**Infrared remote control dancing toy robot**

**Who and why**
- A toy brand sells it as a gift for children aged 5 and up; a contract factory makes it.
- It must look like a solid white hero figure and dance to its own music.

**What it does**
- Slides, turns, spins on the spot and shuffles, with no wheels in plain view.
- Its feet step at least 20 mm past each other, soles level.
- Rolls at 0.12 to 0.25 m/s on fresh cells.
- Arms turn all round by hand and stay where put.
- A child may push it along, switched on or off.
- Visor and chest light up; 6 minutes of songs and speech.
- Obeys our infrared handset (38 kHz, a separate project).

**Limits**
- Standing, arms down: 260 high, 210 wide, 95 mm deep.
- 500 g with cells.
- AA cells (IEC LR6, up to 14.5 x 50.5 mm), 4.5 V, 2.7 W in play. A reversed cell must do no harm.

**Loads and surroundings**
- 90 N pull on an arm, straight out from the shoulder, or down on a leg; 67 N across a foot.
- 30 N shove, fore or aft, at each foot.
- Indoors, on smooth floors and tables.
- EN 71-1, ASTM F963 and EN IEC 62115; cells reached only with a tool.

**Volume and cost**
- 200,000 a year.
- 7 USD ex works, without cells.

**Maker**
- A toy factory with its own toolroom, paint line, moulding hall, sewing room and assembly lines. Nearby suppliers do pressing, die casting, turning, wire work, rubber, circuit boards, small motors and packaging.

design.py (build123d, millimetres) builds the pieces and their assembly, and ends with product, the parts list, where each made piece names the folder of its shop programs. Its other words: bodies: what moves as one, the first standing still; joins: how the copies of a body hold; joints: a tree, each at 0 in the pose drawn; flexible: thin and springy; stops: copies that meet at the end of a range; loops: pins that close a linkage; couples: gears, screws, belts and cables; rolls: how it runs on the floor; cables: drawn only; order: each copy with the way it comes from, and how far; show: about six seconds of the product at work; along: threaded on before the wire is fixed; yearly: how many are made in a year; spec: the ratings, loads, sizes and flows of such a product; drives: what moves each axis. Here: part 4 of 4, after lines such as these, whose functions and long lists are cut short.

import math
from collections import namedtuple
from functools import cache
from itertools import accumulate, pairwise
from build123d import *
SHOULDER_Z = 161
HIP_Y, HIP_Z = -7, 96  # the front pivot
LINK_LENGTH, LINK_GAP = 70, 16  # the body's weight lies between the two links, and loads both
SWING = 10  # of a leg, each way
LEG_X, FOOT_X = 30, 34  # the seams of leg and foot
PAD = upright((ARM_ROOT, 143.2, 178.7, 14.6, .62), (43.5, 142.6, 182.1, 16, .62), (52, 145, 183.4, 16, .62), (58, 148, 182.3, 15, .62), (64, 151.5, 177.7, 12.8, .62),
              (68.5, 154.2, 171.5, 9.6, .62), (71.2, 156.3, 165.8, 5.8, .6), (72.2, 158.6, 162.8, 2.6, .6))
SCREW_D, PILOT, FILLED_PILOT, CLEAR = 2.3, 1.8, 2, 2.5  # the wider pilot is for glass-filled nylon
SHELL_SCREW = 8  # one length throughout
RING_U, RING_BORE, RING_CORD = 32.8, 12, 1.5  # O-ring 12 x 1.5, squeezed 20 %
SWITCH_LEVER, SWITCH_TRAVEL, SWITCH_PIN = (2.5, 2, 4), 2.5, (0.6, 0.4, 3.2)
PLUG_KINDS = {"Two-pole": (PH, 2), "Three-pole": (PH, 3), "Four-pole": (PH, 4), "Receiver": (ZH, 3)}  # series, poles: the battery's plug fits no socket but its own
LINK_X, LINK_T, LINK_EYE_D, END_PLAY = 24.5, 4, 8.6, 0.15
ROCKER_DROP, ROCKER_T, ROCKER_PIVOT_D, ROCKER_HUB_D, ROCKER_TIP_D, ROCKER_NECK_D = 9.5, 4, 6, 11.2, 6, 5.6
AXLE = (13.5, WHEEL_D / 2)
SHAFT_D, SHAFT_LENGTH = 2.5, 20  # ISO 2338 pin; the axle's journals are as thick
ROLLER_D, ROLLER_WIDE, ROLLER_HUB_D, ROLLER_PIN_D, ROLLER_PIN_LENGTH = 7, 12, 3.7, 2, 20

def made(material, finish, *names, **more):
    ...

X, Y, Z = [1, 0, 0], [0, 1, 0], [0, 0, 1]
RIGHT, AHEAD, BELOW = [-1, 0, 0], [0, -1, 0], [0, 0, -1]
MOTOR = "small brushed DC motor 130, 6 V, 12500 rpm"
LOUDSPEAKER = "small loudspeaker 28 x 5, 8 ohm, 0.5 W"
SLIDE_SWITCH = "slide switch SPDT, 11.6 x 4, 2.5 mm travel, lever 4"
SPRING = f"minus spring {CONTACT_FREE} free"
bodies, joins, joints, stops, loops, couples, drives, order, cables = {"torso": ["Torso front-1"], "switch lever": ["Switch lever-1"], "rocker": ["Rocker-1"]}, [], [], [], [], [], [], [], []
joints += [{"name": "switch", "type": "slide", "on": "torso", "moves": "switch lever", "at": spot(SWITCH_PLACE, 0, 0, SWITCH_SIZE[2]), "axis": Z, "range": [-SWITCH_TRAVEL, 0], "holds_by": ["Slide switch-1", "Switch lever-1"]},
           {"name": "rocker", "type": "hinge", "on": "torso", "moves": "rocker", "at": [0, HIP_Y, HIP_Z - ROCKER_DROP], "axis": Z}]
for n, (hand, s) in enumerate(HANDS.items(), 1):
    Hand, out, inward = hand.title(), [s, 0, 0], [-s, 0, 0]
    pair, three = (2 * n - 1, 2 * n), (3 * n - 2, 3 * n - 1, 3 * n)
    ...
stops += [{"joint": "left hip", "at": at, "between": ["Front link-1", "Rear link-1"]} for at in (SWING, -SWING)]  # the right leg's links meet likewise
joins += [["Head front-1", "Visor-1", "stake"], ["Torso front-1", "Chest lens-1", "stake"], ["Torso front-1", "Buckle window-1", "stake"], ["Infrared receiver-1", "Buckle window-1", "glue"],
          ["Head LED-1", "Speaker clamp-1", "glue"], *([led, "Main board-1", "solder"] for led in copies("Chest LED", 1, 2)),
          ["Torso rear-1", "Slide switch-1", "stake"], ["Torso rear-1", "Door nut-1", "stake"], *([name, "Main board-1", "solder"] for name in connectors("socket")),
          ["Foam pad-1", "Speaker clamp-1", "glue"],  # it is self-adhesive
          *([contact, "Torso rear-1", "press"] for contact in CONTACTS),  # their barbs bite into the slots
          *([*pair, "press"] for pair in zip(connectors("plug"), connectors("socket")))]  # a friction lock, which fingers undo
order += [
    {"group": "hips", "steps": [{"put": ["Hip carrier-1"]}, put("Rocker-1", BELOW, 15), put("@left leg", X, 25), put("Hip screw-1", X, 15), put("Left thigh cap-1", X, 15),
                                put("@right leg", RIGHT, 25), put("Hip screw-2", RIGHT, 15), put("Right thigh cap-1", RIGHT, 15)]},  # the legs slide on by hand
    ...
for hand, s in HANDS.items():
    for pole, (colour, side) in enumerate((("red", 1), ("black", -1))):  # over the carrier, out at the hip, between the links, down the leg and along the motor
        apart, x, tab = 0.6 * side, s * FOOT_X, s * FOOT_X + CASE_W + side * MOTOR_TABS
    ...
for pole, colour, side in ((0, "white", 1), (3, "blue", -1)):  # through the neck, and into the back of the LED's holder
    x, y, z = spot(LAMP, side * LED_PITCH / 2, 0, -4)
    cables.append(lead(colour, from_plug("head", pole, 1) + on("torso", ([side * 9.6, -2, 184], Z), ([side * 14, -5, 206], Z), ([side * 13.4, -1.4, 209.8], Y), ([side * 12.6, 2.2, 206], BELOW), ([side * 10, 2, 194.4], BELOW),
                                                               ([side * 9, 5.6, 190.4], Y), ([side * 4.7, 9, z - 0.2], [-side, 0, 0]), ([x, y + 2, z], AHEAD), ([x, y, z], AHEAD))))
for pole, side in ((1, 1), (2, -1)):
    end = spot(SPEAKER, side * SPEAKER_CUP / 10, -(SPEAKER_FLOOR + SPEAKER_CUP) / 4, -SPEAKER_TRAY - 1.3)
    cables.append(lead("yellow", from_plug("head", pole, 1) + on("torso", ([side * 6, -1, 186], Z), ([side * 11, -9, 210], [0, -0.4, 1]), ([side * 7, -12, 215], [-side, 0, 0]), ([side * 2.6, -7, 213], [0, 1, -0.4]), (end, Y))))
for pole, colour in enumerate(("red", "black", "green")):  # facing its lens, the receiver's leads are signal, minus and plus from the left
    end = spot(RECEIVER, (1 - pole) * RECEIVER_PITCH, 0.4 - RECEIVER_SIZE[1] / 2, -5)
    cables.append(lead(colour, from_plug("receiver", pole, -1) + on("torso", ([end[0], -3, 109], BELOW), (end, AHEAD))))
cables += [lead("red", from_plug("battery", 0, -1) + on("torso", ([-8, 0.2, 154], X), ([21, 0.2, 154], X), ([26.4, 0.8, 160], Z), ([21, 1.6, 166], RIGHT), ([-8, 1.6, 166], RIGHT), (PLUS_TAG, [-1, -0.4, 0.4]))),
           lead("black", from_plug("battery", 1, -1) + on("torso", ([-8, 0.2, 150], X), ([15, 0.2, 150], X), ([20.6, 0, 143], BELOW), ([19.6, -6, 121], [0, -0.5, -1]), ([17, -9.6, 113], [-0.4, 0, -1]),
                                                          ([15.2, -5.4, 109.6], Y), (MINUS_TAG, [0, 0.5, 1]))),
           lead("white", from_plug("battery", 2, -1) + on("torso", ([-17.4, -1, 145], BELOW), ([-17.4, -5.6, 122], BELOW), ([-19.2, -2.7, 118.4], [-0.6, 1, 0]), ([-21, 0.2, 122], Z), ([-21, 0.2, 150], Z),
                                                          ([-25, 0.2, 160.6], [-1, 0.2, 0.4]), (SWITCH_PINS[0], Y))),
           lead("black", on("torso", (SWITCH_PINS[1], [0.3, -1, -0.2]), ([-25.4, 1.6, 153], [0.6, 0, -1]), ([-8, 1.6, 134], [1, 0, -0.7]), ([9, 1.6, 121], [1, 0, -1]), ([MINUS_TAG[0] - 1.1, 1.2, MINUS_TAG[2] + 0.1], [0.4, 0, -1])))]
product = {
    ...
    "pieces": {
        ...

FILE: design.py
        **made("ABS", "#b01820 plastic", "Ear cap"),
        **made("PC", "#e0201c plastic", "Visor", "Chest lens", "Crown window"),  # they are clear red, and the LEDs shine through
        **made("PC", "black plastic", "Buckle window"),  # passes infrared
        **made("PA6-GF30", "black plastic", "Hip carrier"),
        **made("acetal (POM)", "black plastic", "Front link", "Rear link", "Rocker", "Gear case", "Gear case lid"),
        **made("acetal (POM)", "white plastic", "Motor pinion", "Crown gear", "Compound gear", "Output gear", "Idler roller"),
        **made("TPE", "black rubber", "Tyre"),
        **made("cold-heading steel C10C", "zinc steel", "Link pin", "Axle"),
        **made("FR4", "green", "Main board"),
        "Motor": {"bought": MOTOR, "material": "steel", "finish": "zinc steel", "grams": 16.6},
        "Motor shaft": {"bought": MOTOR, "material": "steel", "finish": "steel", "grams": 0.27},
        "Capacitor": {"bought": "ceramic disc capacitor 100 nF 50 V", "material": "ceramic", "finish": "#c87828 plastic", "grams": 0.1},
        "Speaker basket": {"bought": LOUDSPEAKER, "material": "zinc steel", "finish": "zinc steel", "grams": 5.2},
        "Speaker cone": {"bought": LOUDSPEAKER, "material": "paper or polyester film", "finish": "black", "grams": 0.16, "flexible": True},
        "Speaker gasket": {"bought": LOUDSPEAKER, "material": "grey board", "finish": "grey", "grams": 0.08},
        "Speaker terminals": {"bought": LOUDSPEAKER, "material": "epoxy board with solder pads", "finish": "green", "grams": 0.03},
        "Foam pad": {"bought": "self-adhesive foam pad 10 x 6 x 2", "material": "foam", "finish": "black rubber", "grams": 0.02},
        "Head LED": {"bought": "LED 5", "finish": "clear"},
        "Chest LED": {"bought": "LED 3", "finish": "red plastic"},
        "Infrared receiver": {"bought": "infrared receiver, 38 kHz, three leads, 2.7 to 5.5 V", "material": "epoxy", "finish": "black plastic", "grams": 0.4},
        "Slide switch": {"bought": SLIDE_SWITCH, "material": "zinc steel", "finish": "black plastic", "grams": 0.51},
        "Switch lever": {"bought": SLIDE_SWITCH, "material": "pom", "finish": "red plastic", "grams": 0.04},
        **{f"{name} contact": {"bought": f"AA battery contact, {kind}, nickel-plated steel", "material": "steel", "finish": "nickel", "grams": grams, "flexible": True} for name, kind, grams in (
            ("Plus", "plus with solder tag", 0.4), ("Minus", f"{SPRING} with solder tag", 0.6), ("Bridge", f"plus and {SPRING}", 1.1), ("Return", f"{SPRING} and plus", 1.1))},
        **{f"{kind} {half}": {"bought": f"JST {series.name} {half}, {poles} poles at {series.pitch} mm, {series.amps} A", "material": "PA6", "finish": "white plastic", "grams": round(0.03 * series.pitch * poles, 2)}
           for kind, (series, poles) in PLUG_KINDS.items() for half in ("socket", "plug")},
        "Cell": {"bought": "CELL AA", "grams": 23},
        "Friction ring": {"bought": f"ORING {RING_BORE}x{RING_CORD}"},
        "Gear shaft": {"bought": f"ISO2338 {SHAFT_D}x{SHAFT_LENGTH}"},
        "Shaft": {"bought": f"ISO2338 {ROLLER_PIN_D}x{ROLLER_PIN_LENGTH}"},
        "Door nut": {"bought": "ISO4032 M2.5"},
        "Door screw": {"bought": "ISO7045 M2.5x6"},
        "Screw retainer": {"bought": "rubber retaining washer for M2.5, 2 x 4 x 0.8", "material": "rubber", "finish": "black rubber", "grams": 0.01},
        "Shell screw": {"bought": f"TAPPING {SCREW_D}x{SHELL_SCREW}"},

        "Hip screw": {"bought": "washer-head tapping screw 2.3 x 8", "material": "steel", "finish": "zinc steel", "grams": 0.5,
                      "threads": [{"male": True, "d": SCREW_D, "pitch": -1, "from": [0, 0, 0], "to": [0, 0, -SHELL_SCREW]}]},
    },
    "bodies": bodies, "joins": joins, "joints": joints, "stops": stops, "loops": loops, "couples": couples, "drives": drives, "cables": cables, "order": order,
    "rolls": {"along": AHEAD, "wheels": [["left wheels", "Tyre-1"], ["right wheels", "Tyre-3"], ["left roller", "Idler roller-1"], ["right roller", "Idler roller-2"]]},
    "show": [{"move": {"switch": -SWITCH_TRAVEL}, "seconds": 0.4}, {"light": True, "seconds": 0.3},
             {"move": {"left hip": -SWING, "roll": 20, "left shoulder": 25, "right shoulder": -60}, "seconds": 0.9},
             {"move": {"left hip": SWING, "roll": 60, "left shoulder": -60, "right shoulder": 20}, "seconds": 1.1},
             {"move": {"left hip": -SWING, "roll": 100, "left shoulder": -170, "right shoulder": -180}, "seconds": 1.3},
             {"move": {"left hip": 0, "roll": 0, "left shoulder": 0, "right shoulder": 0}, "seconds": 2}],
    # Loads: the toy standards' pull of 90 N on what a child can grip, in line with its joint, and of 67 N across it; and a shove of 30 N at each foot, which the rocker takes.
    "spec": {"grams": 370, "size": [190, 86, 230], "volts": 4.5, "watts": 2.7,
             "loads": [{"on": "Left arm front-1", "newtons": 90, "way": X, "at": [PAD.ribs[-1][0], 0, SHOULDER_Z]}, {"on": "Gear case-1", "newtons": 90, "way": BELOW, "at": [FOOT_X, HIP_Y + LINK_GAP / 2, AXLE[1]]},
                       {"on": "Gear case-1", "newtons": 67, "way": X, "at": [FOOT_X, HIP_Y, AXLE[1]]}, {"joint": "left hip", "newton_metres": 67 * LINK_LENGTH / 1000},
                       {"on": "Rocker-1", "newtons": round(30 * LINK_LENGTH / ROCKER_DROP), "way": Y, "at": [LINK_X + LINK_T / 2, HIP_Y, HIP_Z - ROCKER_DROP]}]},
}
